**Background**

We are a small machining and assembly shop. We sell bench automation from a catalogue to small workshops, colleges and laboratories. Customers ask for a four-axis SCARA robot arm that picks, turns, places and presses in small parts. We expect to sell 400 a year. Our existing controller cabinet will run it.

**Goals**

- Reach 600 mm, vertical stroke 200 mm, load up to 6 kg including the gripper. The tool face must get down to the bench top.
- Speeds: shoulder 375°/s, elbow 588°/s, lift 1,100 mm/s, tool rotation 2,000°/s.
- Swing of at least ±120° at the shoulder, ±125° at the elbow and ±180° at the tool.
- Repeatability within ±0.05 mm.
- Press parts in with 100 N.
- The load stays up when power fails, and a person can free the tool by hand after an emergency stop. If the load does fall, the arm must survive it.
- Positions are kept for a year without power.
- Two 6 mm air tubes, one 4 mm air tube and 12 signal wires are available on the outer arm.

**Constraints**

- It bolts to our bench plates: four M8 threads on a 150 × 150 mm square.
- Footprint at most 240 × 200 mm with its sockets, without the mating plugs.
- It works inside a guard of 720 mm radius and 900 mm height.
- Mass at most 22 kg, so that two people can set it on a bench.
- Single-phase 230 V, 900 W of motor power. Dry indoor rooms, IP20.
- Cost to us at most €4,500 without the cabinet.
- Tooling for the whole arm at most €60,000.
- Two fitters build all of them, so fitting may take eight hours an arm.

**Design reasoning**

**What moves, and what it weighs**

The worst case for the shoulder is the arm stretched out with 6 kg at 600 mm. For the lift it is 6 kg plus the tool shaft, about 1.2 kg, so 7.2 × 9.81 = 71 N.

I first decide where the lift goes. A column at the shoulder could raise the whole arm, but then some 13 kg of links and motors ride along with the load: 19 × 9.81 = 186 N, at 1.1 m/s. I put the lift at the tip, where only a hollow 20 mm quill moves. The links are 325 and 275 mm.

The quill must slide and turn. A rail with a carriage would carry the rotation motor up and down. A bought ball screw spline does both jobs on one shaft with two rotating nuts, and both motors stay still in the arm. The price is coupling: the screw nut has to turn with the spline nut, or the quill climbs when the tool rotates. The controller handles that.

**Shoulder and elbow**

Backlash decides the reducers. A planetary gearbox with 3 arcminutes of play moves the tool 600 × 0.00087 = 0.5 mm, five times the 0.1 mm band that is allowed. I take strain wave units with built-in cross-roller bearings, size 25 at 80:1 and size 20 at 50:1.

- Shoulder: 375°/s is 62.5 rpm, or 5,000 rpm at the 400 W motor. The motor gives 1.27 × 80 = 102 N m, so the reducer sets the limits, 63 N m rated and 137 peak. I estimate 5.2 kg m² at full reach, so 137 / 5.2 = 26 rad/s², and full speed takes 0.25 s.
- Elbow: 588°/s is 4,900 rpm at a 200 W motor. The limits are 25 and 56 N m. With an estimated 0.8 kg m² it reaches full speed in 0.15 s.

The stretched arm tilts the shoulder bearing with about (7.2 × 0.6 + 8.5 × 0.45 + 3.5 × 0.16) × 9.81 = 85 N m. Twelve M4 screws on a 102 mm circle hold the link. The tilt adds 4 × 85 / (12 × 0.102) = 280 N to the worst one, far below its preload.

With the elbow bent square, the load twists the inner link by 6 × 9.81 × 0.275 = 16 N m. An open channel is easy to cast but soft. With 6 mm walls and roof its torsion constant is about 11,600 mm⁴. A 5 mm floor closes it into a box of about 830,000 mm⁴, which gives 27,000 × 830,000 / 325 = 69 kN m/rad. The tool then sinks 0.06 mm through the link's twist. So the link is a cored box, 93 mm wide and 40 deep.

**Lift and rotation**

The screw's lead is 20 mm, so 1,100 mm/s is 3,300 rpm at the nut. A 32 to 48 tooth belt makes that 4,950 rpm at a 200 W motor. Its 0.64 N m gives 0.64 × 1.5 × 2π / 0.02 = 300 N before losses. I rate it at 250 N, with 750 N peak, against 71 N of weight or 100 N of pressing.

Tool rotation needs about 11:1. One belt from an 18-tooth pulley would need a 205-tooth wheel of 196 mm, and the arm is 112 mm wide. A third strain wave unit would strain the cost. Two belt stages through a countershaft, 18 to 56 and 18 to 66, give 11.4:1 from a 100 W motor: 2,000°/s at 3,800 rpm, 3.2 N m rated and 9.5 peak. The second belt pulls 9.5 / 0.0315 = 300 N, so it is 15 mm wide. The others pull about 125 N at most and are 9 mm wide. Slotted steel plates under the lift motor, the rotation motor and the countershaft set the belt tension.

Both motors need brakes. With only the screw nut held, the load would still turn the quill and screw it down, with 71 × 0.02 / 2π = 0.23 N m.

**Ends of travel**

The shoulder ends on a 17 mm pin of soft S355 under the link, which meets a screw head on the base at 132.5°. A stalled drive pushes with 137 / 0.07 = 2 kN, which bends the pin at about 70 MPa. In a runaway the pin is meant to bend and absorb the energy, and is then renewed. Whether the stop screw and its aluminium thread stand the 16 to 24 kN that bend the pin is still to be worked out. The elbow meets one screw head on each side, 4° past its range.

The lift has 3 mm of overtravel at each end. A quill that falls its whole stroke brings 7.2 × 9.81 × 0.203 = 14 J. It lands through a steel stop ring and washer on a 15 mm urethane ring on the screw nut. At the top a 5 mm rubber ring is enough for a stalled drive: 750 N on 616 mm² is 1.2 MPa.

**Cables over the top**

The shoulder and elbow motors sit on the joint axes, so cables through the joints would need hollow motors and reducers. I run a 32 mm conduit from the back of the base to a panel above the elbow axis. Twelve cables and tubes fill 51% of its 29 mm bore. The two joints twist them by at most 132 + 142 = 274° over about a metre, and I buy cable made for 360° a metre. The top panel has a 15-pin socket, three air unions, a lamp and a two-pole brake release button fed from a standing 24 V.

A 2,400 mAh cell in a drawer at the rear keeps the encoder counts. A second plug takes the new cell before the old one comes off.

**Making 400 a year**

Base, inner link and arm frame are A356 sand castings, milled on their seats. A block for the base would weigh 0.195 × 0.176 × 0.16 × 2,700 = 15 kg, most of it chips. Die-casting dies for three bodies would use up the tooling money. I spend that on one injection mould for the ABS cover instead. A thermoformed cover would need its openings trimmed by hand every time, and two fitters have no hours for that. The cover draws off in one direction, without slides.

Plates, panels and conduit brackets are laser-cut steel, bent where needed. Pulleys are turned from bought toothed bar, so nobody cuts teeth. The drive flanges, the nut bracket and the bearing cup are turned aluminium.

**Fitting and service**

The shoulder drive is built on its flange and lowered into the base, then the link goes on. The outer arm is built up on the bench: elbow drive, spline nut, belts, motors, then quill and screw nut from above. It is bolted to the link from below. The harness arrives tested, with its two round sockets attached. Its leads are drawn up the conduit one by one and the slit gland inserts close round them. The cover comes down over the conduit, then bellows and top ring go on. For service the quill is run right down, and the cover lifts up along the conduit after four screws and the parts on top of the quill.

**Check against the brief**

- Reach 600 mm, stroke 200 mm: met. The tool face goes from 159 mm above the foot to 41 mm below it.
- Load 6 kg: met by the drive sums; reducer and bearing life over a working day is to be tested.
- Speeds: geared for, each axis alone, but 400 W at 1.27 N m is 3,000 rpm; the motors' torque at 5,000 rpm is to be confirmed from their data. Full lift and full rotation together can ask (3,300 + 333) × 1.5 = 5,450 rpm of the lift motor. I hold the motors to 5,000, so the controller must slow that move.
- Swing: met, ±132°, ±142° and ±360°.
- Repeatability: to be tested.
- Pressing 100 N: met, 250 N rated.
- Holding the load, and release by hand: provided for; brakes to be tested. The button also lets the load sink, so the panel needs a warning to hold it.
- Surviving a fall: to be tested. I estimate under 6 mm of squeeze and up to 6.7 kN. On a stiff arm that is 6,700 × 0.275 = 1,840 N m at the elbow's bearing, far too much for its size. The arm's give must be reckoned in first, and the urethane ring lengthened if need be.
- Positions for a year: met by calculation, 2,400 / 0.2 = 12,000 h, or 500 days.
- Air and signals: met, with 15 wires.
- Bench bolts: met, four 9 mm holes on 150 × 150 mm.
- Footprint: met, 214 × 176 mm with sockets.
- Guard: met, 647 mm radius. The conduit stands 730 mm high with the shoulder straight, and I estimate 780 mm at the ends of its swing.
- Mass: expected at 18 to 19 kg; to be weighed.
- 230 V and 900 W: met, 400 + 200 + 200 + 100. IP20: to be tested.
- Cost and tooling: not costed; quotes must be set against €4,500 and €60,000 before release. Sand castings, bar-stock pulleys, the belt stages and a single large mould serve them.
- Eight hours of fitting: to be tested. The ready-made harness and bench-built groups serve it.

Some weak spots stay open. The elbow's stop screws hold a stalled drive, 56 / 0.072 = 780 N against 27 kN, but may shear in a runaway, so they are no safety limit; they must give way to a pin that bends, like the shoulder's. The rubber ring for the top of the stroke must be renewed after a full-speed hit, whose force on the spline nut is yet to be calculated. The bellows folds just touch at the bottom of a full drop; one fold fewer would free them. The tool face is my own pattern, so tools made for a standard robot flange need an adapter; I have to ask the buyer whether that suits.

design.py (build123d, millimetres) builds the pieces and their assembly, and ends with product, the parts list, where each made piece names the folder of its shop programs. Its other words: bodies: what moves as one, the first standing still; joins: how the copies of a body hold; joints: a tree, each at 0 in the pose drawn; stops: copies that meet at the end of a range; couples: gears, screws, belts and cables; springs: their two ends; cables: drawn only; order: each copy with the way it comes from, and how far; show: about six seconds of the product at work; stands: false if it is held, hung or bolted down; mounted: what a wall, door or bench holds; in_place: wound, tied or threaded where it sits; yearly: how many are made in a year; spec: the ratings, loads, sizes and flows of such a product; aside: pushed off its place meanwhile; drives: what moves each axis; tools: tool points with their payload; unit: two parts of one bought reducer or screw. Part 1 of 4:

FILE: design.py
"""Four-axis SCARA arm: 600 mm reach, 200 mm stroke, 6 kg payload."""

import math
from collections import namedtuple

from build123d import *


# ---------------------------------------------------------------- kinds of size

Holes = namedtuple("Holes", "at way d depth kind")  # kind: drill, flat, ream, sink, tap (blind) or thread (through)
Turned = namedtuple("Turned", "outside inside")  # rows of (diameter, from, to) along z
Motor = namedtuple("Motor", "size pilot circle screw flange shaft reach stack brake encoder key end_thread")
Wave = namedtuple("Wave", "outer spline gear height ring spline_circle output_circle screw outputs pilot gap spline_seal output_seal")
Pulley = namedtuple("Pulley", "teeth start face play")  # play: of its grooves round the belt's tooth
Guide = namedtuple("Guide", "d seat at way")  # a pulley's flange lies on the teeth's end at that level, round a seat that points that way
Key = namedtuple("Key", "w length at sunk to")  # to: the keyway's floor, from the axis
Plug = namedtuple("Plug", "size key_at key")
Socket = namedtuple("Socket", "at shell flange screws pins")  # pins: in each of two rings round the middle one

PITCH = {3: 0.5, 4: 0.7, 5: 0.8, 6: 1.0, 8: 1.25}
CLEAR = {3: 3.4, 4: 4.5, 5: 5.5, 8: 9.0}
CLINCH_HOLE = {3: 4.2, 4: 5.4}
CAP_HEAD = {3: (5.5, 2.5), 4: (7, 3), 5: (8.5, 4), 8: (13, 6)}  # ISO 4762: diameter and key
LEAD_IN = 0.5
SLIP = 0.04  # comes off every spigot
PRESS = 0.01  # interference of a plug in its socket
DRAFT = 1.0  # sand castings


def around(circle, count, start=0.0, centre=(0, 0)):
    return at_angles(circle / 2, [start + 360 * k / count for k in range(count)], centre)


def at_angles(radius, angles, centre=(0, 0)):
    return [(centre[0] + radius * math.cos(math.radians(a)), centre[1] + radius * math.sin(math.radians(a))) for a in angles]


def grid(xs, half):
    return [(x, y) for x in xs for y in (-half, half)]


def square(side):
    return grid((-side / 2, side / 2), side / 2)


def from_top(spots, z, d, depth, kind="drill"):
    return Holes([(x, y, z) for x, y in spots], (0, 0, -1), d, depth, kind)


def from_below(spots, z, d, depth, kind="drill"):
    return Holes([(x, y, z) for x, y in spots], (0, 0, 1), d, depth, kind)


def slope(degrees):
    return math.tan(math.radians(degrees))


# ---------------------------------------------------------------- axes

INNER_REACH, OUTER_REACH = 325, 275
ELBOW_POSE = -74
J1_RANGE, J2_RANGE, J4_RANGE = 132, 142, 360
STROKE, RISE = 200, 85
OVERTRAVEL = 3  # from each end of the stroke to its bumper
LEAD = 20
J1_RATIO, J2_RATIO = 80, 50
LINK_Z, ARM_Z = 181, 224  # undersides of the inner link and of the arm frame
QUILL_AT = (-OUTER_REACH, 0)

# ---------------------------------------------------------------- bought drives

LARGE_KEY, SMALL_KEY = Key(5, 10, 23.5, 3, 9.3), Key(3, 10, 17, 1.8, 5.4)  # DIN 6885 keys, of the widths that these motors' shafts of 14 and 8 come with
J1_MOTOR = Motor(60, 50, 70, 5, 7, 14, 30, 78, 0, 26, LARGE_KEY, (5, 12))  # 400 W
J2_MOTOR = J1_MOTOR._replace(stack=56)  # 200 W
J3_MOTOR = J2_MOTOR._replace(brake=32)  # 200 W with a 24 V brake
J4_MOTOR = Motor(40, 30, 46, 4, 5, 8, 25, 62, 30, 24, SMALL_KEY, (3, 7))  # 100 W; without its 24 V brake, 6 kg would screw the quill down through the braked nut
SOCKET_SIZE, PLUG_SUNK, PLUG_GRIP = (10, 12, 12), 8, 6
POWER_PLUG, ENCODER_PLUG = Plug((7, 9), (0, 4.5), (2, 1.4)), Plug((5, 10), (2.5, 2), (1.4, 2))  # neither enters the other's socket
J1_WAVE = Wave(110, 85, 62, 35, (7, 31), 77, 102, 4, 12, 0, 15, 66, 87)  # size 25; gap: from the motor's face
J2_WAVE = Wave(90, 70, 50, 29, (6, 26), 62, 82, 3, 12, 66, 21, 53, 70)  # size 20
SPLINE_SCREWS = 16
HUB_D, HUB_FROM, HUB_LIP = 24, 17, 2
CORD, CORD_GROOVE = 1.5, (2.1, 1.2)
SEAL_D, SEAL_H = 24, 6
PILOT_DEPTH = 3.2


def motor_spots(motor):
    return around(motor.circle, 4, 45)


def spline_spots(wave):
    return around(wave.spline_circle, SPLINE_SCREWS, 180 / SPLINE_SCREWS)


def output_spots(wave, centre=(0, 0)):
    return around(wave.output_circle, wave.outputs, 180 / wave.outputs, centre)


# ---------------------------------------------------------------- base

FOOT_FRONT, BASE_REAR, FOOT_HALF, FOOT_T, FOOT_CORNER = -63, 130, 88, 14, 15
BOLT_SQUARE, BOLT_FRONT, BOLT_SEAT = 150, -45, 12.4  # four M8 on 150 x 150
BOLT_L, BOLT_HEAD_Z = 22, BOLT_SEAT + 1.6
BENCH_Z = BOLT_L - BOLT_HEAD_Z  # the top of the steel bench that the bolts screw into
BASE_TOP, BOX_HALF, BOX_CORNER, BASE_EDGE, FOOT_FILLET = 160, 58, 4, 2, 3
COLLAR_R, COLLAR_Z, COLLAR_RUN, BELLY_SHIFT, HIP_X, HIP_BLEND = 65, 141, 16, 8, 9, 60
BASE_WALL, REAR_WALL, ROOF_T, LEDGE_Z, LEDGE_END = 6, 9, 10, 138, 70
WINDOW_HALF, WINDOW_Z, WINDOW_R = 42, (28, 146), 6
FLOOR_X, FLOOR_HALF, FLOOR_R, FLOOR_DEPTH = (-57, 126), 66, 10, 4
GLAND_AT, GLAND_THREAD, GLAND_PITCH = (101, 0), 36, 1.5  # M36 x 1.5
J1_STOP_R, J1_STOP_ANGLE = 70, 33.5
STOP_SCREW, STOP_SCREW_L, STOP_THREAD_L, STOP_WASHER = 8, 20, 19.5, (8.7, 13.5, 2.5)  # class 12.9, which shears at 27 kN, on wedge-locking washers
J1_FLANGE_D, J1_SPIGOT_D, J1_RIM_T, J1_FLANGE_T = 124, 96, 8, 18
J1_FACE_Z = BASE_TOP - J1_FLANGE_T
J1_POCKET_D = J1_FLANGE_D + 0.4
BOLT_SPOTS = grid((BOLT_FRONT, BOLT_FRONT + BOLT_SQUARE), BOLT_SQUARE / 2)
J1_RIM_SPOTS = around(116, 12, 15)
J1_DOWEL_SPOT = [(-58, 0)]
J1_STOP_SPOTS = at_angles(J1_STOP_R, (-J1_STOP_ANGLE, J1_STOP_ANGLE))
FLOOR_SPOTS = grid((-35, 110), 59)
PANEL_SPOTS = grid((22, 146), 46)  # height, across
EARTH_BOSS_AT, EARTH_BOSS_W, EARTH_BOSS_Z, EARTH_SEAT_Z = (100, 43), 16, (26, 43), 28  # inside the wall; its seat is milled and left bare
EARTH_SEAT_ENDS = [(EARTH_BOSS_AT[0] + side * EARTH_BOSS_W / 2, EARTH_BOSS_AT[1] - 1) for side in (-1, 1)]
LUG_T, LUG_BARREL, SERRATED_T = 0.8, 9, 0.9  # barrel: its height, and its distance from the screw

BASE_TOP_HOLES = [
    from_top(J1_RIM_SPOTS, BASE_TOP - J1_RIM_T, 3, 8.5, "tap"),
    from_top(J1_DOWEL_SPOT, BASE_TOP - J1_RIM_T, 3, 6, "ream"),
    from_top(J1_STOP_SPOTS, BASE_TOP, STOP_SCREW, BASE_TOP - LEDGE_Z, "thread"),
    from_top([GLAND_AT], BASE_TOP, GLAND_THREAD, ROOF_T, "thread"),
]
BASE_BOLT_SEATS = from_top(BOLT_SPOTS, FOOT_T + 2, 18, FOOT_T + 2 - BOLT_SEAT, "flat")
BASE_FOOT_HOLES = [
    from_below(BOLT_SPOTS, 0, CLEAR[8], FOOT_T + 1),
    from_below(grid((-20,), 77), 0, 6, 8, "ream"),  # 6 H7 locating holes
    from_below(FLOOR_SPOTS, FLOOR_DEPTH, 3, 5.5, "tap"),
]
BASE_JIG_HOLES = [
    Holes([(BASE_REAR, -y, z) for z, y in PANEL_SPOTS], (-1, 0, 0), 4, REAR_WALL, "thread"),
    from_below([EARTH_BOSS_AT], EARTH_SEAT_Z, 4, 9.5, "tap"),
]

J1_FLANGE = Turned(
    [(J1_SPIGOT_D - SLIP, 0, J1_FLANGE_T - J1_RIM_T), (J1_FLANGE_D, J1_FLANGE_T - J1_RIM_T, J1_FLANGE_T)],
    [(J1_MOTOR.pilot, 0, PILOT_DEPTH), (SEAL_D, PILOT_DEPTH, PILOT_DEPTH + SEAL_H), (18, PILOT_DEPTH + SEAL_H, J1_WAVE.gap), (J1_WAVE.spline, J1_WAVE.gap, J1_FLANGE_T)],
)
J1_FLANGE_LOWER_HOLES = [
    from_below(spline_spots(J1_WAVE), 0, CLEAR[4], J1_WAVE.gap),
    from_below(spline_spots(J1_WAVE), 0, 8, 4.5, "flat"),
    from_below(motor_spots(J1_MOTOR), 0, 5, 10, "tap"),
]
J1_FLANGE_UPPER_HOLES = [
    from_top(J1_RIM_SPOTS, J1_FLANGE_T, CLEAR[3], J1_RIM_T),
    from_top(J1_RIM_SPOTS, J1_FLANGE_T, 6, 3.3, "flat"),
    from_top(J1_DOWEL_SPOT, J1_FLANGE_T, 3.1, J1_RIM_T),
]

# Plates at the rear and below; x of a rear plate is the height above the table
SHEET_T, REAR_T = 2, 3
PANEL_Z, PANEL_HALF, PANEL_OPENING_Z, PANEL_OPENING_HALF = (16, 152), 52, (29, 57), 34
# The round sockets differ in shell size. They belong to the harness, so their tapped flanges lie behind the panel, and the screws go in from outside.
POWER_SOCKET, SIGNAL_SOCKET = Socket((83, -21), 28, 38, 30, (14, 9)), Socket((83, 23), 24, 34, 26, (12, 6))
SOCKET_FLANGE_T, SOCKET_TAIL, SOCKET_NOSE = 4, 14, 19
SOCKET_SCREW_SPOTS = [(inlet.at[0] + x, inlet.at[1] + y) for inlet in (POWER_SOCKET, SIGNAL_SOCKET) for x, y in square(inlet.screws)]
DRAWER_SPOTS = grid((47,), 39.5)
REAR_UNION_SPOTS = [(133, -24), (133, 4), (114, -26)]
REAR_DSUB_AT, EARTH_AT = (114, 10), (135, 28)
UNION_D, LAMP_D, BUTTON_D = 12, 12, 7
PANEL_PLAY = 0.3
DSUB_SCREWS, DSUB_SHELL, DSUB_CUTOUT = 33.3, (27.5, 10.7), (28.8, 11.8)  # DA-15 of IEC 60807: screws, rear shell, and the way for it
REAR_DSUB_SPOTS = [(REAR_DSUB_AT[0], REAR_DSUB_AT[1] + side * DSUB_SCREWS / 2) for side in (-1, 1)]
REAR_PANEL_HOLES = [from_top(DRAWER_SPOTS + REAR_DSUB_SPOTS, REAR_T, 3, REAR_T, "thread"), from_top([EARTH_AT], REAR_T, 4, REAR_T)]
BOARD_T, BOARD_CORNER, BOARD_HOLE, STANDOFF_HOLE, STANDOFF_H = 1.6, 2, 3.2, 4.2, 8

# The battery drawer pulls out of the rear panel; z = 0 is its underside
DRAWER_Z, DRAWER_X, DRAWER_HALF, DRAWER_BEND = 31, (66, BASE_REAR + REAR_T), 33, 2
DRAWER_FACE_Z, DRAWER_FACE_HALF = (7, 30), 44
BATTERY_BOARD_SIZE, BATTERY_BOARD_AT, BATTERY_BOARD_SPOTS = (40, 64), (87, 0), grid((-15, 15), 27)
CELL_AT, CELL_D, CELL_L, CELL_HEIGHT, CLIP_FOOT = (119, 0), 14.4, 50, 15, 2.5
BATTERY_PLUGS = [(13, 13), (13, -13), (-12, 0)]  # the cell, the new cell that is plugged in before it comes out, and the encoders
DRAWER_STANDOFF_SPOTS = [(BATTERY_BOARD_AT[0] + x, y) for x, y in BATTERY_BOARD_SPOTS]

# ---------------------------------------------------------------- inner link (z = 0 is its underside)

LINK_H, SHOULDER_R, LINK_HALF, LINK_BLEND, LINK_EDGE = 40, 60, 46.5, 200, 2
ELBOW_AT = (-INNER_REACH, 0)
LINK_SEAT = J1_FACE_Z + J1_WAVE.gap + J1_WAVE.height - LINK_Z
LINK_WALL, LINK_ROOF, LINK_FLOOR, LINK_HUB_R = 6, 6, 5, 84  # a closed box, since the outer arm twists it
CORE_HOLE_D, CORE_HOLE_SPOTS = 32, [(-116, 0), (-204, 0)]  # in its floor
J2_STOP_X, J2_STOP_HALF, STOP_PILLAR_W = -244, 8.5, 18
SHOULDER_HOLLOW, ELBOW_HOLLOW, POCKET_DRAFT = (34, 30), (34, 30), 2  # (radius, depth)
CAP_D, CAP_T, CAP_SPOTS = 112, 3, around(80, 4, 45)
J2_STOP_SPOTS = grid((J2_STOP_X,), J2_STOP_HALF)  # their heads meet the keel's upright side 4.2 degrees past J2's range
# J1's stop pin is soft steel. Its foot meets a stop screw half a degree past the range. A stalled drive (2 kN) leaves it straight; a runaway at full speed and reach with 6 kg (111 J)
# bends it, at 16 to 24 kN, and ends by 138.3 degrees
STOP_PIN_D, STOP_PIN_SEAT, STOP_PIN_OUT, STOP_FOOT_D, STOP_FOOT_H = 17, 32, 18.5, 21, 4
J1_STOP_AT = 180 - J1_STOP_ANGLE - 2 * math.degrees(math.asin((STOP_FOOT_D + CAP_HEAD[STOP_SCREW][0]) / 4 / J1_STOP_R))
LINK_STOP_SPOTS = at_angles(J1_STOP_R, (180, 156, 204))  # a further pin in an outer hole ends that side's swing 24 degrees sooner
LINK_SCREW_SEAT, ELBOW_SCREW_SEAT, ELBOW_PILOT_DEPTH = 32.5, 22, 2.2
LINK_LOWER_HOLES = [
    from_below(output_spots(J2_WAVE, ELBOW_AT), 0, 6, ELBOW_SCREW_SEAT, "flat"),
    from_below(LINK_STOP_SPOTS, 0, STOP_PIN_D, STOP_PIN_SEAT + 1, "ream"),
]
LINK_UPPER_HOLES = [
    from_top(output_spots(J1_WAVE), LINK_H - CAP_T, CLEAR[4], LINK_H - CAP_T - LINK_SEAT),
    from_top(output_spots(J1_WAVE), LINK_H - CAP_T, 8, LINK_H - CAP_T - LINK_SCREW_SEAT, "flat"),
    from_top(CAP_SPOTS, LINK_H - CAP_T, 3, 8, "tap"),
    from_top(output_spots(J2_WAVE, ELBOW_AT), LINK_H, CLEAR[3], LINK_H - ELBOW_SCREW_SEAT),
    from_top(J2_STOP_SPOTS, LINK_H, STOP_SCREW, STOP_THREAD_L, "tap"),
]
CAP_HOLES = [from_top(CAP_SPOTS, CAP_T, CLEAR[3], CAP_T, "sink")]
SINK_D = 6.8
STOP_PIN = Turned([(STOP_FOOT_D, -STOP_PIN_OUT, STOP_FOOT_H - STOP_PIN_OUT), (STOP_PIN_D - SLIP, STOP_FOOT_H - STOP_PIN_OUT, STOP_PIN_SEAT)], [])

# ---------------------------------------------------------------- arm frame (origin on the elbow's axis, z = 0 is its underside)

BOSS_R, BOSS_TOP_R, NOSE_R, NOSE_BOTTOM, NOSE_EDGE = 49.5, 47.5, 39.5, -26, 6
CONE_R, CONE_TIP_R, CONE_TIP = 25, 20, -39
KEEL_HALF, KEEL_EDGE, DECK_HALF, DECK_Z, FRAME_EDGE, FRAME_FILLET, FRAME_BLEND = 31.5, 2, 38.5, 27.5, 3, 2.5, 3
RIM_Z, FRAME_TOP, RIM_R, RIM_NOSE_R = 44, 66, 52.9, 43.4  # the milled rim locates the cover's skirt
NOSE_TOP, NOSE_STEP_X = 60, -221  # the nose is milled lower, to stay under the cover's ledge
TROUGH_HALF, TROUGH_END, KEEL_WALL, FRAME_FLOOR = 33, -51, 5, 4.5
BELT_WAY_W, BELT_WAY_Z = 16, 30.5  # the ledges are milled where the second roll belt runs over them
BELT_WAYS = [[(x - OUTER_REACH, y) for x in (0, 56)] for y in (-23, 23)]
J2_SPLINE_Z = LINK_Z + LINK_H + J2_WAVE.height - ARM_Z
J2_FACE_Z = J2_SPLINE_Z + J2_WAVE.gap
J2_FLANGE_D, J2_FLANGE_T, J2_SPIGOT_D, J2_SPIGOT_H = 80, 10, 52, 6
J2_FLOOR_Z = J2_FACE_Z - J2_FLANGE_T
SKIRT_BORE, SKIRT_DEPTH, J2_POCKET_D = 91.5, 22, 81
J2_FLANGE_SPOTS = around(71, 4)
J2_SEAL, J2_SEAL_Z = 49, 13
J2_FLANGE = Turned(
    [(J2_FLANGE_D, 0, J2_FLANGE_T), (J2_SPIGOT_D - SLIP, J2_FLANGE_T, J2_FLANGE_T + J2_SPIGOT_H)],
    [(J2_MOTOR.pilot, 0, PILOT_DEPTH), (SEAL_D, PILOT_DEPTH, PILOT_DEPTH + SEAL_H), (18, PILOT_DEPTH + SEAL_H, J2_FLANGE_T + J2_SPIGOT_H)],
)
J2_GROOVE = (49.6, J2_SEAL_Z - 1, J2_SEAL_Z + 1)
J2_FLANGE_HOLES = [from_below(J2_FLANGE_SPOTS, 0, CLEAR[4], J2_FLANGE_T), from_below(motor_spots(J2_MOTOR), 0, 5, J2_FLANGE_T, "thread")]

# Ball screw spline; a nut's z = 0 is the underside of its flange
Nut = namedtuple("Nut", "z flange seat seat_length circle body span pulley_circle")
SPLINE_NUT = Nut(1, 72, 56, 19, 64, 43.5, (-46, 17), 36)
SCREW_NUT = Nut(96, 64, 48, 15, 56, 39.5, (-30, 15), 31)
NUT_FLANGE_T, STUB_D, NOSE_BORE, NOSE_EXIT, NOSE_SEAT_FLOOR = 6, 35, 73, 36, -20
QUILL_D, QUILL_BORE, QUILL_END, QUILL_TOP = 20, 10, -150, 394  # tool end: 20 h7
TRACK_ANGLES, TRACK_R, TRACK_CENTRE = (20, 160, 200, 340), 1.5, 10.5


def nut_spots(nut, centre=(0, 0)):
    return around(nut.circle, 6, 30, centre)


def pulley_spots(nut):
    return around(nut.pulley_circle, 6)


# Belts and pulleys of the 3GT profile; the pulleys are turned from pulley bar, which is sold with its grooves hobbed
# The second roll belt pulls 100 N at J4's rated torque and 300 N at its peak, and is 15 wide; the two others pull 125 N at most, and are 9 wide.
BELT_PITCH, BELT_PLAY, BELT_BACK, PITCH_LINE = 3, 1, 1.26, 0.38
FLANK_R, FLANK_OFFSET, CREST_R = 1.52, 0.61, 0.85  # the 3GT tooth, 1.14 high
FACE_W, WIDE_FACE_W, TIP_R = 10, 16, 0.3
GUIDE_T, GUIDE_RISE, GUIDE_PLAY = 1.5, 2.3, 0.2  # the flanges are staked on
BEAD_H, BEAD_W = 0.5, 0.6  # the bead that is rolled up behind each, out of a groove of that size
LOW_BELT_Z, HIGH_BELT_Z = 33, 51.5  # undersides of the pulleys' teeth
PLATE_T = 5
PLATE_TOP = FRAME_TOP + PLATE_T
SPLINE_NUT_TOP, SCREW_NUT_END = SPLINE_NUT.z + SPLINE_NUT.span[1], SCREW_NUT.z + SCREW_NUT.span[0]
MOTOR_TEETH_AT = PLATE_TOP - HIGH_BELT_Z - FACE_W
COUNTER_SHOULDER, COUNTER_FLANGE_D, COUNTER_FLANGE_T = HIGH_BELT_Z - LOW_BELT_Z, 20, 2  # the countershaft's collar is the pinion's upper flange
# A tooth rolls in and out of each groove with 0.02 to spare; the smaller the wheel, the more play that takes.
LIFT_DRIVER, LIFT_WHEEL = Pulley(32, MOTOR_TEETH_AT, FACE_W, 0.06), Pulley(48, HIGH_BELT_Z - SCREW_NUT_END, FACE_W, 0.05)
ROLL_DRIVER, COUNTER_WHEEL = Pulley(18, MOTOR_TEETH_AT, FACE_W, 0.08), Pulley(56, 0, FACE_W, 0.05)
COUNTER_PINION, ROLL_WHEEL = Pulley(18, 0, COUNTER_SHOULDER - COUNTER_FLANGE_T, 0.08), Pulley(66, LOW_BELT_Z - SPLINE_NUT_TOP, WIDE_FACE_W, 0.05)
LIFT_BELT, FIRST_BELT, SECOND_BELT = 300, 225, 432


def tip_d(pulley):
    return pulley.teeth * BELT_PITCH / math.pi - 2 * PITCH_LINE


def centres(length, large, small):
    free = length - (large.teeth + small.teeth) * BELT_PITCH / 2
    step = (large.teeth - small.teeth) * BELT_PITCH / math.pi
    return (free + math.sqrt(free**2 - 2 * step**2)) / 4


def toothed(pulley):
    """The row of a pulley's outside that has the teeth."""
    return tip_d(pulley), pulley.start, pulley.start + pulley.face


def guide_on(pulley, seat, way=1):
    """The seat stays under the grooves' roots."""
    return Guide(round(tip_d(pulley) + 2 * GUIDE_RISE), seat, pulley.start + pulley.face * (way > 0), way)


def capped(pulley, guide, motor, web):
    """A motor's pulley: its bore ends in a web, which a screw draws against the shaft's end."""
    return Turned([toothed(pulley), (guide.seat, guide.at, motor.reach + web)], [(motor.shaft, pulley.start, motor.reach)])


def key_relief(motor):
    """The groove at the bore's floor in which the keyway runs out."""
    return round(2 * motor.key.to + 0.8, 1), motor.reach - 2, motor.reach


J3_X = -OUTER_REACH + centres(LIFT_BELT, LIFT_WHEEL, LIFT_DRIVER)
COUNTER_X = -OUTER_REACH + centres(SECOND_BELT, ROLL_WHEEL, COUNTER_PINION)
J4_X = COUNTER_X + centres(FIRST_BELT, COUNTER_WHEEL, ROLL_DRIVER)
NUT_PILOT, QUILL_PASS, ROLL_WEB = 2, 22, 8
J3_WEB, J4_WEB = 3, 2.5
J3_GUIDE, J4_GUIDE, COUNTER_GUIDE = guide_on(LIFT_DRIVER, 26), guide_on(ROLL_DRIVER, 13.8), guide_on(COUNTER_WHEEL, 48)
SCREW_GUIDE, SPLINE_GUIDE = guide_on(LIFT_WHEEL, 42.4), guide_on(ROLL_WHEEL, 54, -1)
J3_PULLEY, J4_PULLEY = capped(LIFT_DRIVER, J3_GUIDE, J3_MOTOR, J3_WEB), capped(ROLL_DRIVER, J4_GUIDE, J4_MOTOR, J4_WEB)
SCREW_PULLEY = Turned([toothed(LIFT_WHEEL), (SCREW_GUIDE.seat, SCREW_GUIDE.at, NUT_PILOT)], [(QUILL_PASS, LIFT_WHEEL.start, 0), (SCREW_NUT.body, 0, NUT_PILOT)])
SCREW_PULLEY_HOLES = [from_below(pulley_spots(SCREW_NUT), LIFT_WHEEL.start, CLEAR[5], -LIFT_WHEEL.start)]
SPLINE_PULLEY = Turned(
    [(SPLINE_GUIDE.seat, -NUT_PILOT, SPLINE_GUIDE.at), toothed(ROLL_WHEEL)],
    [(SPLINE_NUT.body, -NUT_PILOT, 0), (QUILL_PASS, 0, ROLL_WEB), (46, ROLL_WEB, ROLL_WHEEL.start + WIDE_FACE_W)],
)
SPLINE_PULLEY_HOLES = [from_top(pulley_spots(SPLINE_NUT), ROLL_WEB, CLEAR[5], ROLL_WEB)]

# Countershaft on two 6900 bearings
COUNTER_D, COUNTER_BEARING_D, COUNTER_BEARING_W, SPACER_H, SPACER_EDGE = 10, 22, 6, 20, 0.2
WHEEL_H = 17.5
WHEEL_TOP = HIGH_BELT_Z + WHEEL_H
COUNTER_BEARING_Z = (WHEEL_TOP, WHEEL_TOP + COUNTER_BEARING_W + SPACER_H)
COUNTER_TOP = COUNTER_BEARING_Z[1] + COUNTER_BEARING_W
COUNTER_THREAD_AT = COUNTER_TOP - 0.5 - LOW_BELT_Z
COUNTER_THREAD, COUNTER_THREAD_L, COUNTER_RELIEF, RELIEF_W = 8, 13, 6.2, 2
PINION_BORE, PINION_KEY = COUNTER_THREAD, Key(2, 12, 9, 1.2, 5)  # a nut draws the pinion against the collar, with a washer that is its lower flange
COUNTERSHAFT = Turned(
    [
        (PINION_BORE - SLIP / 2, -COUNTER_THREAD_L, COUNTER_PINION.face), (COUNTER_FLANGE_D, COUNTER_PINION.face, COUNTER_SHOULDER),
        (COUNTER_D, COUNTER_SHOULDER, COUNTER_THREAD_AT), (COUNTER_THREAD, COUNTER_THREAD_AT, COUNTER_THREAD_AT + COUNTER_THREAD_L),
    ],
    [],
)
COUNTER_RELIEFS = [(COUNTER_RELIEF, z, z + RELIEF_W) for z in (0, COUNTER_THREAD_AT)]
PINION = Turned([toothed(COUNTER_PINION)], [(PINION_BORE, 0, COUNTER_PINION.face)])
COUNTER_KEY, COUNTER_SEAT_TOP = Key(3, 8, COUNTER_SHOULDER + 7, 1.8, 6.4), 13.5
COUNTER_KEYS = [(PINION_KEY, PINION_BORE), (COUNTER_KEY, COUNTER_D)]
COUNTER_PULLEY = Turned([toothed(COUNTER_WHEEL), (COUNTER_GUIDE.seat, COUNTER_GUIDE.at, COUNTER_SEAT_TOP), (16, COUNTER_SEAT_TOP, WHEEL_H)], [(COUNTER_D, 0, WHEEL_H)])
INNER_SPACER = Turned([(13.5, 0, SPACER_H)], [(COUNTER_D + 0.1, 0, SPACER_H)])
OUTER_SPACER = Turned([(COUNTER_BEARING_D - 0.1, 0, SPACER_H)], [(18.5, 0, SPACER_H)])
HOUSING_H, HOUSING_LIP, HOUSING_END = COUNTER_TOP - PLATE_TOP, COUNTER_BEARING_Z[0] - PLATE_TOP, 0.5 - PLATE_T
COUNTER_HOUSING = Turned(  # 22 H7; the outer rings are held between its lip and two washers
    [(J4_MOTOR.pilot - SLIP, HOUSING_END, 0), (55, 0, J4_MOTOR.flange), (38, J4_MOTOR.flange, HOUSING_H)],
    [(19, HOUSING_END, HOUSING_LIP), (COUNTER_BEARING_D, HOUSING_LIP, HOUSING_H)],
)
RETAINER_SPOTS = around(30, 2, 90)
COUNTER_HOUSING_HOLES = [from_top(motor_spots(J4_MOTOR), J4_MOTOR.flange, CLEAR[4], J4_MOTOR.flange), from_top(RETAINER_SPOTS, HOUSING_H, 4, 9, "tap")]

# Slotted plates tension the belts: each is drawn back with a spring balance and screwed down, the countershaft's before J4's
Plate = namedtuple("Plate", "length motor slots")
PLATE_HALF, SLOT_HALF, SLOT_TRAVEL, PLATE_CORNER = 43.5, 38, 4, 3
LIFT_PLATE = Plate(66, J3_MOTOR, grid((-22, 22), SLOT_HALF))
ROLL_PLATE = Plate(44, J4_MOTOR, grid((-12, 12), SLOT_HALF))
PLATE_SPOTS = [(x0 + x, y) for x0, plate in ((J3_X, LIFT_PLATE), (COUNTER_X, ROLL_PLATE), (J4_X, ROLL_PLATE)) for x, y in plate.slots]


def plate_holes(plate):
    return [from_top(motor_spots(plate.motor), PLATE_T, plate.motor.screw, PLATE_T, "thread")]


# Screw nut bracket
TOWER_H, TOWER_FOOT_T, TOWER_R = SCREW_NUT.z - NOSE_TOP, 5, 39.5
TOWER_SPOTS, TOWER_DOWEL_SPOT = at_angles(TOWER_R, (80, 120, 160, 200, 240, 280)), at_angles(TOWER_R, (180,))
NUT_BRACKET = Turned([(NOSE_BORE - SLIP, -4, 0), (85.5, 0, TOWER_FOOT_T), (66, TOWER_FOOT_T, TOWER_H)], [(56, -4, 19), (SCREW_NUT.seat, 19, TOWER_H)])
BELT_GATE_HALF, BELT_GATE_H = 26, 5.5  # where the lift belt leaves
NUT_BRACKET_HOLES = [
    from_top(TOWER_SPOTS, TOWER_FOOT_T, CLEAR[3], TOWER_FOOT_T),
    from_top(TOWER_DOWEL_SPOT, TOWER_FOOT_T, 3.1, TOWER_FOOT_T),
    from_top(nut_spots(SCREW_NUT), TOWER_H, 4, 11.5, "tap"),
]

# ---------------------------------------------------------------- cover and user panel, in the frame's coordinates

COVER_WALL, COVER_EDGE, COVER_FILLET = 2.5, 3.5, 2
COVER_DRAFT = 0.6
SKIRT_Z, SKIRT_R, SKIRT_NOSE_R, LEDGE_H, LEDGE_ANGLE = 41, 56, 46.5, 93, 3.8
HOOD_R, HOOD_NOSE_R, ROOF_Z, ROOF_FRONT, ROOF_ANGLE = 47.2, 38, 244, -158, 40  # radii at the skirt's lower edge
TURRET_Z, TURRET_R, TURRET_FOOT, TURRET_DRAFT, TURRET_LENGTH = 196, 30, 112, 4.5, 75
CUFF_D, CUFF_H, QUILL_HOLE = 44, 5, 40
OPENING_FRONT, OPENING_HALF, PANEL_LAP, USER_PANEL_T = -108, 30, 6, 3
USER_PANEL_Z = ROOF_Z - COVER_WALL - USER_PANEL_T - 0.2
COVER_FIXINGS = [(grid((-226,), 42.4), NOSE_TOP, 15), (grid((0,), 50), FRAME_TOP, 24)]  # places, and the foot and length of the spacer under them
TOP_DSUB_AT, LAMP_AT, BUTTON_AT = (-65, -19), (-70, 1), (-38, -4)
TOP_UNION_SPOTS = [(-96, -6), (-96, 16), (-54, 18)]
TOP_DSUB_SPOTS = [(TOP_DSUB_AT[0] + side * DSUB_SCREWS / 2, TOP_DSUB_AT[1]) for side in (-1, 1)]
USER_PANEL_HOLES = [from_top(TOP_DSUB_SPOTS, USER_PANEL_T, 3, USER_PANEL_T, "thread")]

# Conduit brackets
BRACKET_X, BRACKET_W, BRACKET_H, BRACKET_T, BRACKET_BEND = -30, 30, USER_PANEL_Z - FRAME_TOP, 3, 2.5
BRACKET_LEG, BRACKET_TOE, BRACKET_TAB = 32, 50.5, 16
BRACKET_SCREWS, BRACKET_FOOT_Y, BRACKET_TAB_Y = (-8, 8), 45, 23
BRAKE_BOARD_SIZE, BRAKE_BOARD_Z, BRAKE_BOARD_SPOTS = (30, 60), 108, grid((-9, 9), 25)
BRAKE_PLUGS, PLUG_TOP = [(0, 16), (-6, -16), (-6, 6), (6, 6), (6, -16)], BOARD_T + 6  # supply, J3's brake, button, lamp, J4's brake
BRACKET_FOOT_SPOTS = grid([BRACKET_X + x for x in BRACKET_SCREWS], BRACKET_FOOT_Y)
BRACKET_TAB_SPOTS = grid([BRACKET_X + x for x in BRACKET_SCREWS], BRACKET_TAB_Y)
BRACKET_TAB_HOLES = from_top([(x, BRACKET_TAB_Y) for x in BRACKET_SCREWS], BRACKET_H, CLINCH_HOLE[4], BRACKET_T)
FRAME_EARTH_AT = (46.5, 0)


def at_quill(spots):
    return [(x - OUTER_REACH, y) for x, y in spots]


FRAME_HOLES = [
    from_top(spline_spots(J2_WAVE), J2_FLOOR_Z, CLEAR[3], J2_FLOOR_Z - J2_SPLINE_Z),
    from_top(spline_spots(J2_WAVE), J2_FLOOR_Z, 6, 3.3, "flat"),
    from_top(J2_FLANGE_SPOTS, J2_FLOOR_Z, 4, 7.2, "tap"),
    from_top(nut_spots(SPLINE_NUT, QUILL_AT), SPLINE_NUT.z, 4, 11.5, "tap"),
    from_top(PLATE_SPOTS + BRACKET_FOOT_SPOTS + [FRAME_EARTH_AT], FRAME_TOP, 4, 9.5, "tap"),
    from_top(COVER_FIXINGS[1][0], FRAME_TOP, 3, 8, "tap"),
    from_top(at_quill(TOWER_SPOTS) + COVER_FIXINGS[0][0], NOSE_TOP, 3, 8, "tap"),
    from_top(at_quill(TOWER_DOWEL_SPOT), NOSE_TOP, 3, 6, "ream"),
]

# ---------------------------------------------------------------- on the quill

Clamp = namedtuple("Clamp", "turned screw offset level seat")
SLIT, CLAMP_EDGE = 1.5, 0.3
CIRCLIP_D, CIRCLIP_OUTSIDE, CIRCLIP_T, CIRCLIP_PLAY, CIRCLIP_RECESS = 19, 23, 1.2, 0.02, 24  # DIN 471 grooves; a ring bears 17 kN

# The lower collar is the tool flange, face up here. It sits on a ring in the quill, which its recess shuts in, and so can't be driven off the end.
COLLAR_D, COLLAR_H, COLLAR_GRIP, COLLAR_LEVEL = 36, 12, 8, 4.5
STOP_COLLAR = Clamp(Turned([(COLLAR_D, 0, COLLAR_H)], [(QUILL_D, 0, COLLAR_GRIP), (CIRCLIP_RECESS, COLLAR_GRIP, COLLAR_H)]), 3, 13.2, COLLAR_LEVEL, 4.5)
LOCK_ANGLE, LOCK_SCREW, LOCK_SCREW_L, DIMPLE_ANGLE, DIMPLE_DEPTH = 300, 4, 8, 120, 1.5  # a cone point in a dimple of the quill clocks it
LOCK_SUNK = (COLLAR_D - QUILL_D) / 2 + DIMPLE_DEPTH - LOCK_SCREW_L
TOOL_CIRCLE = 30  # the tool is centred by the 24 H7 recess, 4 deep, clocked by a 3 H7 pin hole and held by four M3
COLLAR_HOLES = [
    from_top(at_angles(TOOL_CIRCLE / 2, (30, 150, 210, 330)), COLLAR_H, 3, 6, "tap"),
    from_top(at_angles(TOOL_CIRCLE / 2, [270]), COLLAR_H, 3, 5, "ream"),
    Holes([(*at_angles(COLLAR_D / 2, [LOCK_ANGLE])[0], COLLAR_LEVEL)], (*at_angles(-1, [LOCK_ANGLE])[0], 0), LOCK_SCREW, 9, "thread"),
]

# A bumper on each nut ends the stroke; the stop ring between two retaining rings meets the upper one
QUILL_BUMPER_H, STOP_RING_H, STOP_RING_RECESS, STOP_RING_EDGE = 5, 10, 2, 1
# The upper one catches the quill when it drops with its load. It is urethane of 90 Shore A, under an ISO 7089 washer on which the stop ring lands.
# Both are bonded to the screw nut with urethane adhesive, centred by a shim round the quill
BUMPER_BORE, DROP_BUMPER_D, DROP_BUMPER_H, BUMPER_WASHER_D, BUMPER_WASHER_T = 21, 38, 15, 37, 3
QUILL_BUMPER = Turned([(STUB_D, 0, QUILL_BUMPER_H)], [(BUMPER_BORE, 0, QUILL_BUMPER_H)])
DROP_BUMPER_Z, QUILL_BUMPER_Z = SCREW_NUT.z + SCREW_NUT.span[1], SPLINE_NUT.z + SPLINE_NUT.span[0] - QUILL_BUMPER_H
BUMPER_WASHER_Z = DROP_BUMPER_Z + DROP_BUMPER_H
STOP_RING = Turned([(31, 0, STOP_RING_H)], [(CIRCLIP_RECESS, 0, STOP_RING_RECESS), (QUILL_D + SLIP, STOP_RING_RECESS, STOP_RING_H)])
STOP_RING_Z = BUMPER_WASHER_Z + BUMPER_WASHER_T + STROKE - RISE + OVERTRAVEL

# The top ring is clamped on the quill. Under it the bellows hangs from a cup on a 6804, in an H7 seat between a lip and a ring
TOP_BEARING_D, TOP_BEARING_W, TOP_BEARING_SUNK = 32, 7, 3
TOP_RING_D, TOP_RING_H, CUP_GAP = 49, 10, 0.5
TOP_RING_END = TOP_RING_H + CUP_GAP + TOP_BEARING_SUNK  # its boss, up here, bears on the inner ring
TOP_RING = Clamp(Turned([(TOP_RING_D, 0, TOP_RING_H), (23.5, TOP_RING_H, TOP_RING_END)], [(QUILL_D, 0, TOP_RING_END)]), 4, 17, TOP_RING_H / 2, 6)
CUP_Z, CUP_SEAT, CUP_H = QUILL_TOP - TOP_RING_H - CUP_GAP, -TOP_BEARING_SUNK - TOP_BEARING_W, 11.5
BEARING_CUP = Turned([(35, -CUP_H, -CUFF_H), (CUFF_D, -CUFF_H, 0)], [(29, -CUP_H, CUP_SEAT), (TOP_BEARING_D, CUP_SEAT, 0)])
CUP_GROOVE = (33.7, -TOP_BEARING_SUNK, 1.3 - TOP_BEARING_SUNK)  # DIN 472
TOP_BEARING_Z = CUP_Z + CUP_SEAT
CIRCLIP_Z = (QUILL_END + COLLAR_H - COLLAR_GRIP - CIRCLIP_T, STOP_RING_Z + STOP_RING_RECESS - CIRCLIP_T, STOP_RING_Z + STOP_RING_H, TOP_BEARING_Z - CIRCLIP_T)

# The stroke takes the bellows from 72.5 to 272.5, and to 69.5 at the bumper; its folds close at 64.
BELLOWS_L, FOLDS = CUP_Z - TURRET_Z, 30
FOLD_OUTSIDE, FOLD_INSIDE = (24.4, 19.5), (23.6, 18.7)  # radii at crest and root
FOLD_RIDGE, FOLD_CREASE = 1.2, 0.2  # the flats outside and inside each bend
CUFF_GRIP, CUFF_WALL, BAND_W, BAND_T = 0.3, 1.6, 4, 0.5
BAND_Z = (TURRET_Z, CUP_Z - BAND_W)

# ---------------------------------------------------------------- conduit

CONDUIT_D, CONDUIT_BORE, RIB_D, RIB_PITCH = 32, 29, 2, 16
GLAND_D, GLAND_H, GLAND_GRIP, GLAND_SHOULDER, GLAND_FLUTES = 46, 26, 14, (38, 17), 16  # shoulder: its diameter at the top, and where it begins
GLAND_NUT_D = 43

# Cables with PUR jackets, made for twisting by 360 degrees a metre
Lead = namedtuple("Lead", "d colour")
MOTOR_CABLE, ENCODER_CABLE = Lead(7, "orange"), Lead(6, "green")  # screened: 4 G 0.75 mm2, and 3 x 2 x 0.2 mm2
USER_CABLE, BRAKE_CABLE, EARTH_WIRE = Lead(7.5, "grey"), Lead(4.5, "brown"), Lead(3, "yellow")  # 15 x 0.14 mm2, screened; 4 x 0.34 mm2; 1.5 mm2
LARGE_TUBE, SMALL_TUBE = Lead(6, "blue"), Lead(4, "red")

# They fill half of the conduit. The glands' inserts keep 1 mm of rubber round each, and are slit, so that they go round the finished harness
INSERT_T, INSERT_SLIT = 10, 0.3
Strand = namedtuple("Strand", "lead radius angle slit_to")  # slit_to: the strand whose hole an inner one is reached through
BUNDLE = [
    Strand(MOTOR_CABLE, 9.9, 0, None), Strand(MOTOR_CABLE, 9.9, 272, None), Strand(MOTOR_CABLE, 2.9, 197, 4),
    Strand(ENCODER_CABLE, 10.4, 228, None), Strand(ENCODER_CABLE, 10.4, 188, None), Strand(ENCODER_CABLE, 10.4, 316, None),
    Strand(USER_CABLE, 9.7, 142, None), Strand(LARGE_TUBE, 5, 49, 9), Strand(LARGE_TUBE, 10.4, 97, None),
    Strand(SMALL_TUBE, 11.4, 35, None), Strand(BRAKE_CABLE, 11.2, 63, None), Strand(EARTH_WIRE, 4.5, 317, 5),
]
ARCH = [(GLAND_AT[0], 200), (96, 300), (96, 440), (95, 520), (77, 593), (14, 670), (-121, 713), (-230, 678), (-291, 618), (-320, 545)]  # (x, z) of its middle line


def clamp_holes(clamp):
    """Counterbore, clearance and thread of a clamp screw, across the slit."""
    radius, start = clamp.turned.outside[0][0] / 2, (clamp.offset, clamp.level)
    return [
        Holes([(radius, *start)], (-1, 0, 0), 1.5 * clamp.screw + 1.5, radius - clamp.seat, "flat"),
        Holes([(clamp.seat, *start)], (-1, 0, 0), CLEAR[clamp.screw], clamp.seat, "drill"),
        Holes([(0, *start)], (-1, 0, 0), clamp.screw, radius, "thread"),
    ]


# ================================================================ sketches and features

ON_FLOOR = (Align.CENTER, Align.CENTER, Align.MIN)
HANGING = (Align.CENTER, Align.CENTER, Align.MAX)


def stepped(rows, inside=False, lead_in=LEAD_IN):
    """(radius, z) along turned steps, with a lead-in on every corner that stands out."""
    way, points = -1 if inside else 1, []
    for k, (d, low, high) in enumerate(rows):
        ends = []
        for near in (k - 1, k + 1):
            step = way * (d - rows[near][0]) / 2 if 0 <= near < len(rows) else 99
            ends.append(max(0, min(lead_in, step / 2, (high - low) / 4)))
        r = d / 2
        points += [(r - way * ends[0], low), (r, low + ends[0])] if ends[0] else [(r, low)]
        points += [(r, high - ends[1]), (r - way * ends[1], high)] if ends[1] else [(r, high)]
    return points


def half_section(points):
    with BuildSketch(Plane.XZ) as section:
        with BuildLine():
            Polyline(*points, close=True)
        make_face()
    return section.sketch


def lathe_section(turned, lead_in=LEAD_IN):
    inside = stepped(turned.inside, True, lead_in) or [(0, turned.outside[0][1]), (0, turned.outside[-1][2])]
    return half_section(stepped(turned.outside, False, lead_in) + inside[::-1])


def teardrop(rear_r, nose_r, length, z=0):
    """A circle at the origin and one at -length, joined by their tangents."""
    sine = (rear_r - nose_r) / length
    cosine = math.sqrt(1 - sine**2)
    rear, nose = (-rear_r * sine, rear_r * cosine), (-length - nose_r * sine, nose_r * cosine)
    with BuildSketch(Plane.XY.offset(z)) as plan:
        with BuildLine():
            ThreePointArc((rear[0], -rear[1]), (rear_r, 0), rear)
            Line(rear, nose)
            ThreePointArc(nose, (-length - nose_r, 0), (nose[0], -nose[1]))
            Line((nose[0], -nose[1]), (rear[0], -rear[1]))
        make_face()
    return plan.sketch


def oblong(span, half, corner, plane=Plane.XY):
    with BuildSketch(plane) as plan:
        with Locations((sum(span) / 2, 0)):
            RectangleRounded(span[1] - span[0], 2 * half, corner)
    return plan.sketch


def disc(d, low, high, spots=((0, 0),), mode=Mode.ADD):
    with Locations(*[(x, y, low) for x, y in spots]):
        Cylinder(d / 2, high - low, align=ON_FLOOR, mode=mode)


def bore(d, low, high, spots=((0, 0),)):
    disc(d, low, high, spots, Mode.SUBTRACT)


def lead_in(d, z, way, spots=((0, 0),)):
    """The chamfer at the mouth of a bore; way is 1 where the bore opens upward."""
    radii = (d / 2, d / 2 + LEAD_IN)[::way]
    with Locations(*[(x, y, z - way * LEAD_IN / 2) for x, y in spots]):
        Cone(*radii, LEAD_IN, mode=Mode.SUBTRACT)


def drill(*groups):
    for holes in groups:
        with Locations(*[Plane(spot, z_dir=holes.way) for spot in holes.at]):
            Cylinder(holes.d / 2, holes.depth, align=ON_FLOOR, mode=Mode.SUBTRACT)
            if holes.kind == "tap":
                Cylinder((holes.d - PITCH[holes.d]) / 2, holes.depth + 3 * PITCH[holes.d], align=ON_FLOOR, mode=Mode.SUBTRACT)
            if holes.kind == "sink":
                Cone(SINK_D / 2, holes.d / 2, (SINK_D - holes.d) / 2, align=ON_FLOOR, mode=Mode.SUBTRACT)


def edges_at(part, z):
    return part.edges().filter_by(lambda edge: abs(edge.bounding_box().min.Z - z) < 1e-3 and abs(edge.bounding_box().max.Z - z) < 1e-3)


def tooth_sketch(play=0):
    """The 3GT tooth along x, and its mirror image about the belt's land."""
    with BuildSketch() as tooth:
        for side, mode in ((1, Mode.ADD), (-1, Mode.INTERSECT)):
            with Locations(Location((0, side * FLANK_OFFSET), side * 90)):
                Circle(FLANK_R + play, mode=mode)
        fillet(tooth.vertices(), CREST_R + play)
    return tooth.sketch


def teeth_sketch(pulley):
    """The section of the toothed bar that a pulley is turned from."""
    groove = tooth_sketch(pulley.play)
    with BuildSketch() as teeth:
        Circle(tip_d(pulley) / 2)
        with PolarLocations(tip_d(pulley) / 2, pulley.teeth):
            add(groove, mode=Mode.SUBTRACT)
        fillet(teeth.vertices().filter_by(lambda corner: math.hypot(corner.X, corner.Y) > tip_d(pulley) / 2 - 0.01), TIP_R)
    return teeth.sketch


def groove_sketch(pulley):
    """What lies outside the teeth."""
    teeth = teeth_sketch(pulley)
    with BuildSketch(Plane.XY.offset(pulley.start)) as grooves:
        Circle(tip_d(pulley) / 2 + 1)
        add(teeth, mode=Mode.SUBTRACT)
    return grooves.sketch


def cutter_path(ends, width, z):
    with BuildSketch(Plane.XY.offset(z)) as path:
        SlotCenterPoint(Vector(ends[0]).add(ends[1]) / 2, ends[1], width)
    return path.sketch


def d_shape(size, plane=Plane.XY):
    """The outline of a D-sub's shell."""
    length, height, corner = *size, 2
    with BuildSketch(plane) as shell:
        Trapezoid(length + 2 * corner * (slope(50) - 1), height, 80)
        fillet(shell.vertices(), corner)
    return shell.sketch


def keyway(key, low, high):
    with Locations((0, 0, low)):
        Box(key.to, key.w, high - low, align=(Align.MIN, Align.CENTER, Align.MIN), mode=Mode.SUBTRACT)


def key_seat(key, shaft):
    with BuildSketch(Plane.YZ.offset(shaft / 2 - key.sunk)) as seat:
        with Locations((0, key.at)):
            SlotOverall(key.length, key.w, rotation=90)
    return seat.sketch

# ================================================================ base


def base_plan(front_centre, z, inset=0, rear=BASE_REAR):
    """Round in front and boxed behind."""
    with BuildSketch(Plane.XY.offset(z)) as plan:
        with Locations(((front_centre + HIP_X) / 2, 0)):
            SlotCenterToCenter(HIP_X - front_centre, 2 * (COLLAR_R - inset))
        with Locations((HIP_X, 0)):
            Rectangle(rear - HIP_X, 2 * (BOX_HALF - inset), align=(Align.MIN, Align.CENTER))
        fillet(plan.vertices().group_by(Axis.X)[-2], HIP_BLEND + inset)
        fillet(plan.vertices().group_by(Axis.X)[-1], BOX_CORNER)
    return plan.sketch


def foot_plan():
    nose = FOOT_FRONT - (FOOT_HALF - FOOT_CORNER) * slope(DRAFT)
    side = [(FOOT_FRONT, FOOT_HALF - FOOT_CORNER), (FOOT_FRONT + FOOT_CORNER, FOOT_HALF), (BASE_REAR, FOOT_HALF)]
    with BuildSketch() as plan:
        Polygon((nose, 0), *[(x, -y) for x, y in side], *side[::-1], align=None)
        fillet(plan.vertices().filter_by(lambda corner: abs(corner.Y) > 1), BOX_CORNER)
    return plan.sketch


def base_body():
    """The outside of the casting; it parts in the plane y = 0."""
    with BuildPart() as body:
        extrude(base_plan(0, COLLAR_Z), BASE_TOP - COLLAR_Z)
        fillet(edges_at(body, BASE_TOP), BASE_EDGE)
        loft([base_plan(BELLY_SHIFT * math.sin(k * math.pi / 12) ** 2, COLLAR_Z - COLLAR_RUN * k / 6) for k in range(7)])  # the collar runs out in an S
        extrude(base_plan(BELLY_SHIFT, 0), COLLAR_Z - COLLAR_RUN)
        with BuildPart() as foot:
            extrude(foot_plan(), FOOT_T + 2)
            split(bisect_by=Plane((0, FOOT_HALF, FOOT_T), z_dir=(0, slope(DRAFT), 1)), keep=Keep.BOTTOM)
            extrude(base_plan(BELLY_SHIFT, 0, rear=BASE_REAR + 20), FOOT_T + 2 * FOOT_FILLET)
            split(bisect_by=Plane.XZ, keep=Keep.BOTTOM)
            split(bisect_by=Plane.YZ.offset(BASE_REAR - BOX_CORNER), keep=Keep.BOTTOM)
            tread = foot.faces().filter_by(lambda face: face.normal_at().Z > 0.99).sort_by(Axis.Z)[0]
            wall = [edge for face in foot.faces().filter_by(lambda face: abs(face.normal_at().Z) < 0.01 and face.center().Y > 1 and face.bounding_box().max.Z > FOOT_T + 3) for edge in face.edges()]
            fillet([edge for edge in tread.edges() if any(edge.is_same(other) for other in wall)], FOOT_FILLET)
            mirror(about=Plane.XZ)
        with BuildPart():
            extrude(foot_plan(), FOOT_T + 2)
            for side in (-1, 1):
                split(bisect_by=Plane((0, side * FOOT_HALF, FOOT_T), z_dir=(0, side * slope(DRAFT), 1)), keep=Keep.BOTTOM)
    return body.part


def base_room():
    """The hollow for motor and cables, with the rear window."""
    with BuildPart() as room:
        extrude(base_plan(BELLY_SHIFT, 0, BASE_WALL, BASE_REAR - REAR_WALL), BASE_TOP - ROOF_T)
        with Locations((LEDGE_END, 0, LEDGE_Z)):
            Box(200, 200, 50, align=(Align.MAX, Align.CENTER, Align.MIN), mode=Mode.SUBTRACT)
        fillet(edges_at(room, BASE_TOP - ROOF_T), FOOT_FILLET)
        extrude(cutter_path([EARTH_BOSS_AT, (EARTH_BOSS_AT[0], BOX_HALF)], EARTH_BOSS_W, EARTH_BOSS_Z[0]), EARTH_BOSS_Z[1] - EARTH_BOSS_Z[0], mode=Mode.SUBTRACT)
        extrude(oblong(WINDOW_Z, WINDOW_HALF, WINDOW_R, rear_plane(BASE_REAR)), -REAR_WALL - 1)
    return room.part


def rear_plane(x):
    """Looking at the base from behind: local x is up."""
    return Plane((x, 0, 0), x_dir=(0, 0, 1), z_dir=(1, 0, 0))


def make_base():
    body, room = base_body(), base_room()
    with BuildPart() as base:
        add(body)
        add(room, mode=Mode.SUBTRACT)
        extrude(oblong(FLOOR_X, FLOOR_HALF, FLOOR_R), FLOOR_DEPTH, mode=Mode.SUBTRACT)
        bore(J1_POCKET_D, BASE_TOP - J1_RIM_T, BASE_TOP)
        bore(J1_SPIGOT_D, LEDGE_Z, BASE_TOP)
        lead_in(J1_SPIGOT_D, BASE_TOP - J1_RIM_T, 1)
        extrude(cutter_path(EARTH_SEAT_ENDS, EARTH_BOSS_W, EARTH_SEAT_Z), -EARTH_SEAT_Z, mode=Mode.SUBTRACT)
        drill(BASE_BOLT_SEATS, *BASE_TOP_HOLES, *BASE_FOOT_HOLES, *BASE_JIG_HOLES)
    return base.part


def make_j1_flange():
    with BuildPart() as flange:
        revolve(lathe_section(J1_FLANGE), Axis.Z)
        drill(*J1_FLANGE_LOWER_HOLES, *J1_FLANGE_UPPER_HOLES)
    return flange.part


def make_bottom_plate():
    with BuildPart() as plate:
        extrude(oblong((FLOOR_X[0] + 1, FLOOR_X[1] - 1), FLOOR_HALF - 1, FLOOR_R), SHEET_T)
        bore(CLEAR[3], 0, SHEET_T, FLOOR_SPOTS)
    return plate.part


def make_rear_panel():
    with BuildPart() as panel:
        extrude(oblong(PANEL_Z, PANEL_HALF, 4), REAR_T)
        extrude(oblong(PANEL_OPENING_Z, PANEL_OPENING_HALF, 3), REAR_T, mode=Mode.SUBTRACT)
        extrude(d_shape(DSUB_CUTOUT, Plane(REAR_DSUB_AT, x_dir=(0, 1, 0))), REAR_T, mode=Mode.SUBTRACT)
        for inlet in (POWER_SOCKET, SIGNAL_SOCKET):
            bore(inlet.shell + 2 * PANEL_PLAY, 0, REAR_T, [inlet.at])
        bore(UNION_D + PANEL_PLAY, 0, REAR_T, REAR_UNION_SPOTS)
        bore(CLEAR[4], 0, REAR_T, PANEL_SPOTS)
        bore(CLEAR[3], 0, REAR_T, SOCKET_SCREW_SPOTS)
        drill(*REAR_PANEL_HOLES)
    return panel.part


def make_battery_drawer():
    (front, rear), (low, high) = DRAWER_X, DRAWER_FACE_Z
    with BuildPart() as drawer:
        with BuildSketch(Plane.XZ) as section:
            Polygon((front, 0), (rear + SHEET_T, 0), (rear + SHEET_T, high), (rear, high), (rear, SHEET_T), (front, SHEET_T), align=None)
            for radius, spot in ((DRAWER_BEND, (rear, SHEET_T)), (DRAWER_BEND + SHEET_T, (rear + SHEET_T, 0))):
                fillet(section.vertices().sort_by_distance(spot)[0], radius)
        extrude(amount=DRAWER_HALF, both=True)
        extrude(oblong((low, high), DRAWER_FACE_HALF, PLATE_CORNER, rear_plane(rear)), SHEET_T)
        bore(STANDOFF_HOLE, 0, SHEET_T, DRAWER_STANDOFF_SPOTS)
        bore(CLINCH_HOLE[3], 0, SHEET_T, [CELL_AT])
        drill(Holes([(rear, y, z - DRAWER_Z) for z, y in DRAWER_SPOTS], (1, 0, 0), CLEAR[3], SHEET_T, "drill"))
    return drawer.part


def bare_board(size, spots):
    with BuildPart() as board:
        extrude(oblong((-size[0] / 2, size[0] / 2), size[1] / 2, BOARD_CORNER), BOARD_T)
        bore(BOARD_HOLE, 0, BOARD_T, spots)
    return board.part


def make_battery_board():
    return bare_board(BATTERY_BOARD_SIZE, BATTERY_BOARD_SPOTS)


def make_brake_board():
    return bare_board(BRAKE_BOARD_SIZE, BRAKE_BOARD_SPOTS)


# ================================================================ inner link


def link_plan(z, inset=0):
    with BuildSketch(Plane.XY.offset(z)) as plan:
        with Locations((-INNER_REACH / 2, 0)):
            SlotCenterToCenter(INNER_REACH, 2 * (LINK_HALF - inset))
        Circle(SHOULDER_R - inset)
        fillet(plan.vertices().filter_by(lambda corner: -SHOULDER_R < corner.X < -1), LINK_BLEND + inset)
    return plan.sketch


def link_cell():
    """The plan of the room between the hubs, round the pillar under J2's stops."""
    inner = link_plan(0, LINK_WALL)
    with BuildSketch(Plane.XY.offset(LINK_FLOOR)) as plan:
        add(inner)
        Circle(LINK_HUB_R, mode=Mode.SUBTRACT)
        with Locations(ELBOW_AT):
            Circle(LINK_HALF, mode=Mode.SUBTRACT)
        offset(amount=-5)
        offset(amount=5)
        with Locations((J2_STOP_X, 0)):
            SlotCenterToCenter(2 * J2_STOP_HALF, STOP_PILLAR_W, rotation=90, mode=Mode.SUBTRACT)
    return plan.sketch


def link_pockets():
    """The hubs' hollows, open below."""
    with BuildPart() as pockets:
        for spot, (radius, depth) in (((0, 0), SHOULDER_HOLLOW), (ELBOW_AT, ELBOW_HOLLOW)):
            with Locations(spot):
                Cone(radius, radius - depth * slope(POCKET_DRAFT), depth, align=ON_FLOOR)
        fillet(edges_at(pockets, SHOULDER_HOLLOW[1]), 3)
    return pockets.part


def link_room():
    """The cored box."""
    with BuildPart() as room:
        extrude(link_cell(), LINK_H - LINK_ROOF - LINK_FLOOR, dir=(0, 0, 1))
        fillet(edges_at(room, LINK_FLOOR) + edges_at(room, LINK_H - LINK_ROOF), 3)
        disc(CORE_HOLE_D, 0, LINK_FLOOR, CORE_HOLE_SPOTS)
    return room.part


def link_body():
    """The casting; it parts at its top face."""
    pockets = link_pockets()
    with BuildPart() as body:
        loft([link_plan(0, LINK_H * slope(DRAFT)), link_plan(LINK_H)], ruled=True)
        fillet(edges_at(body, 0), LINK_EDGE)
        add(pockets, mode=Mode.SUBTRACT)
    return body.part


def make_link():
    body, room = link_body(), link_room()
    with BuildPart() as link:
        add(body)
        add(room, mode=Mode.SUBTRACT)
        fillet(edges_at(link, LINK_H), LINK_EDGE)
        bore(J1_WAVE.outer, 0, LINK_SEAT)
        lead_in(J1_WAVE.outer, 0, -1)
        bore(CAP_D + PANEL_PLAY, LINK_H - CAP_T, LINK_H)
        bore(J2_WAVE.pilot, LINK_H - ELBOW_PILOT_DEPTH, LINK_H, [ELBOW_AT])
        lead_in(J2_WAVE.pilot, LINK_H, 1, [ELBOW_AT])
        drill(*LINK_LOWER_HOLES, *LINK_UPPER_HOLES)
    return link.part


def make_shoulder_cap():
    with BuildPart() as cap:
        disc(CAP_D, 0, CAP_T)
        drill(*CAP_HOLES)
    return cap.part


def make_stop_pin():
    with BuildPart() as pin:
        revolve(lathe_section(STOP_PIN), Axis.Z)
    return pin.part
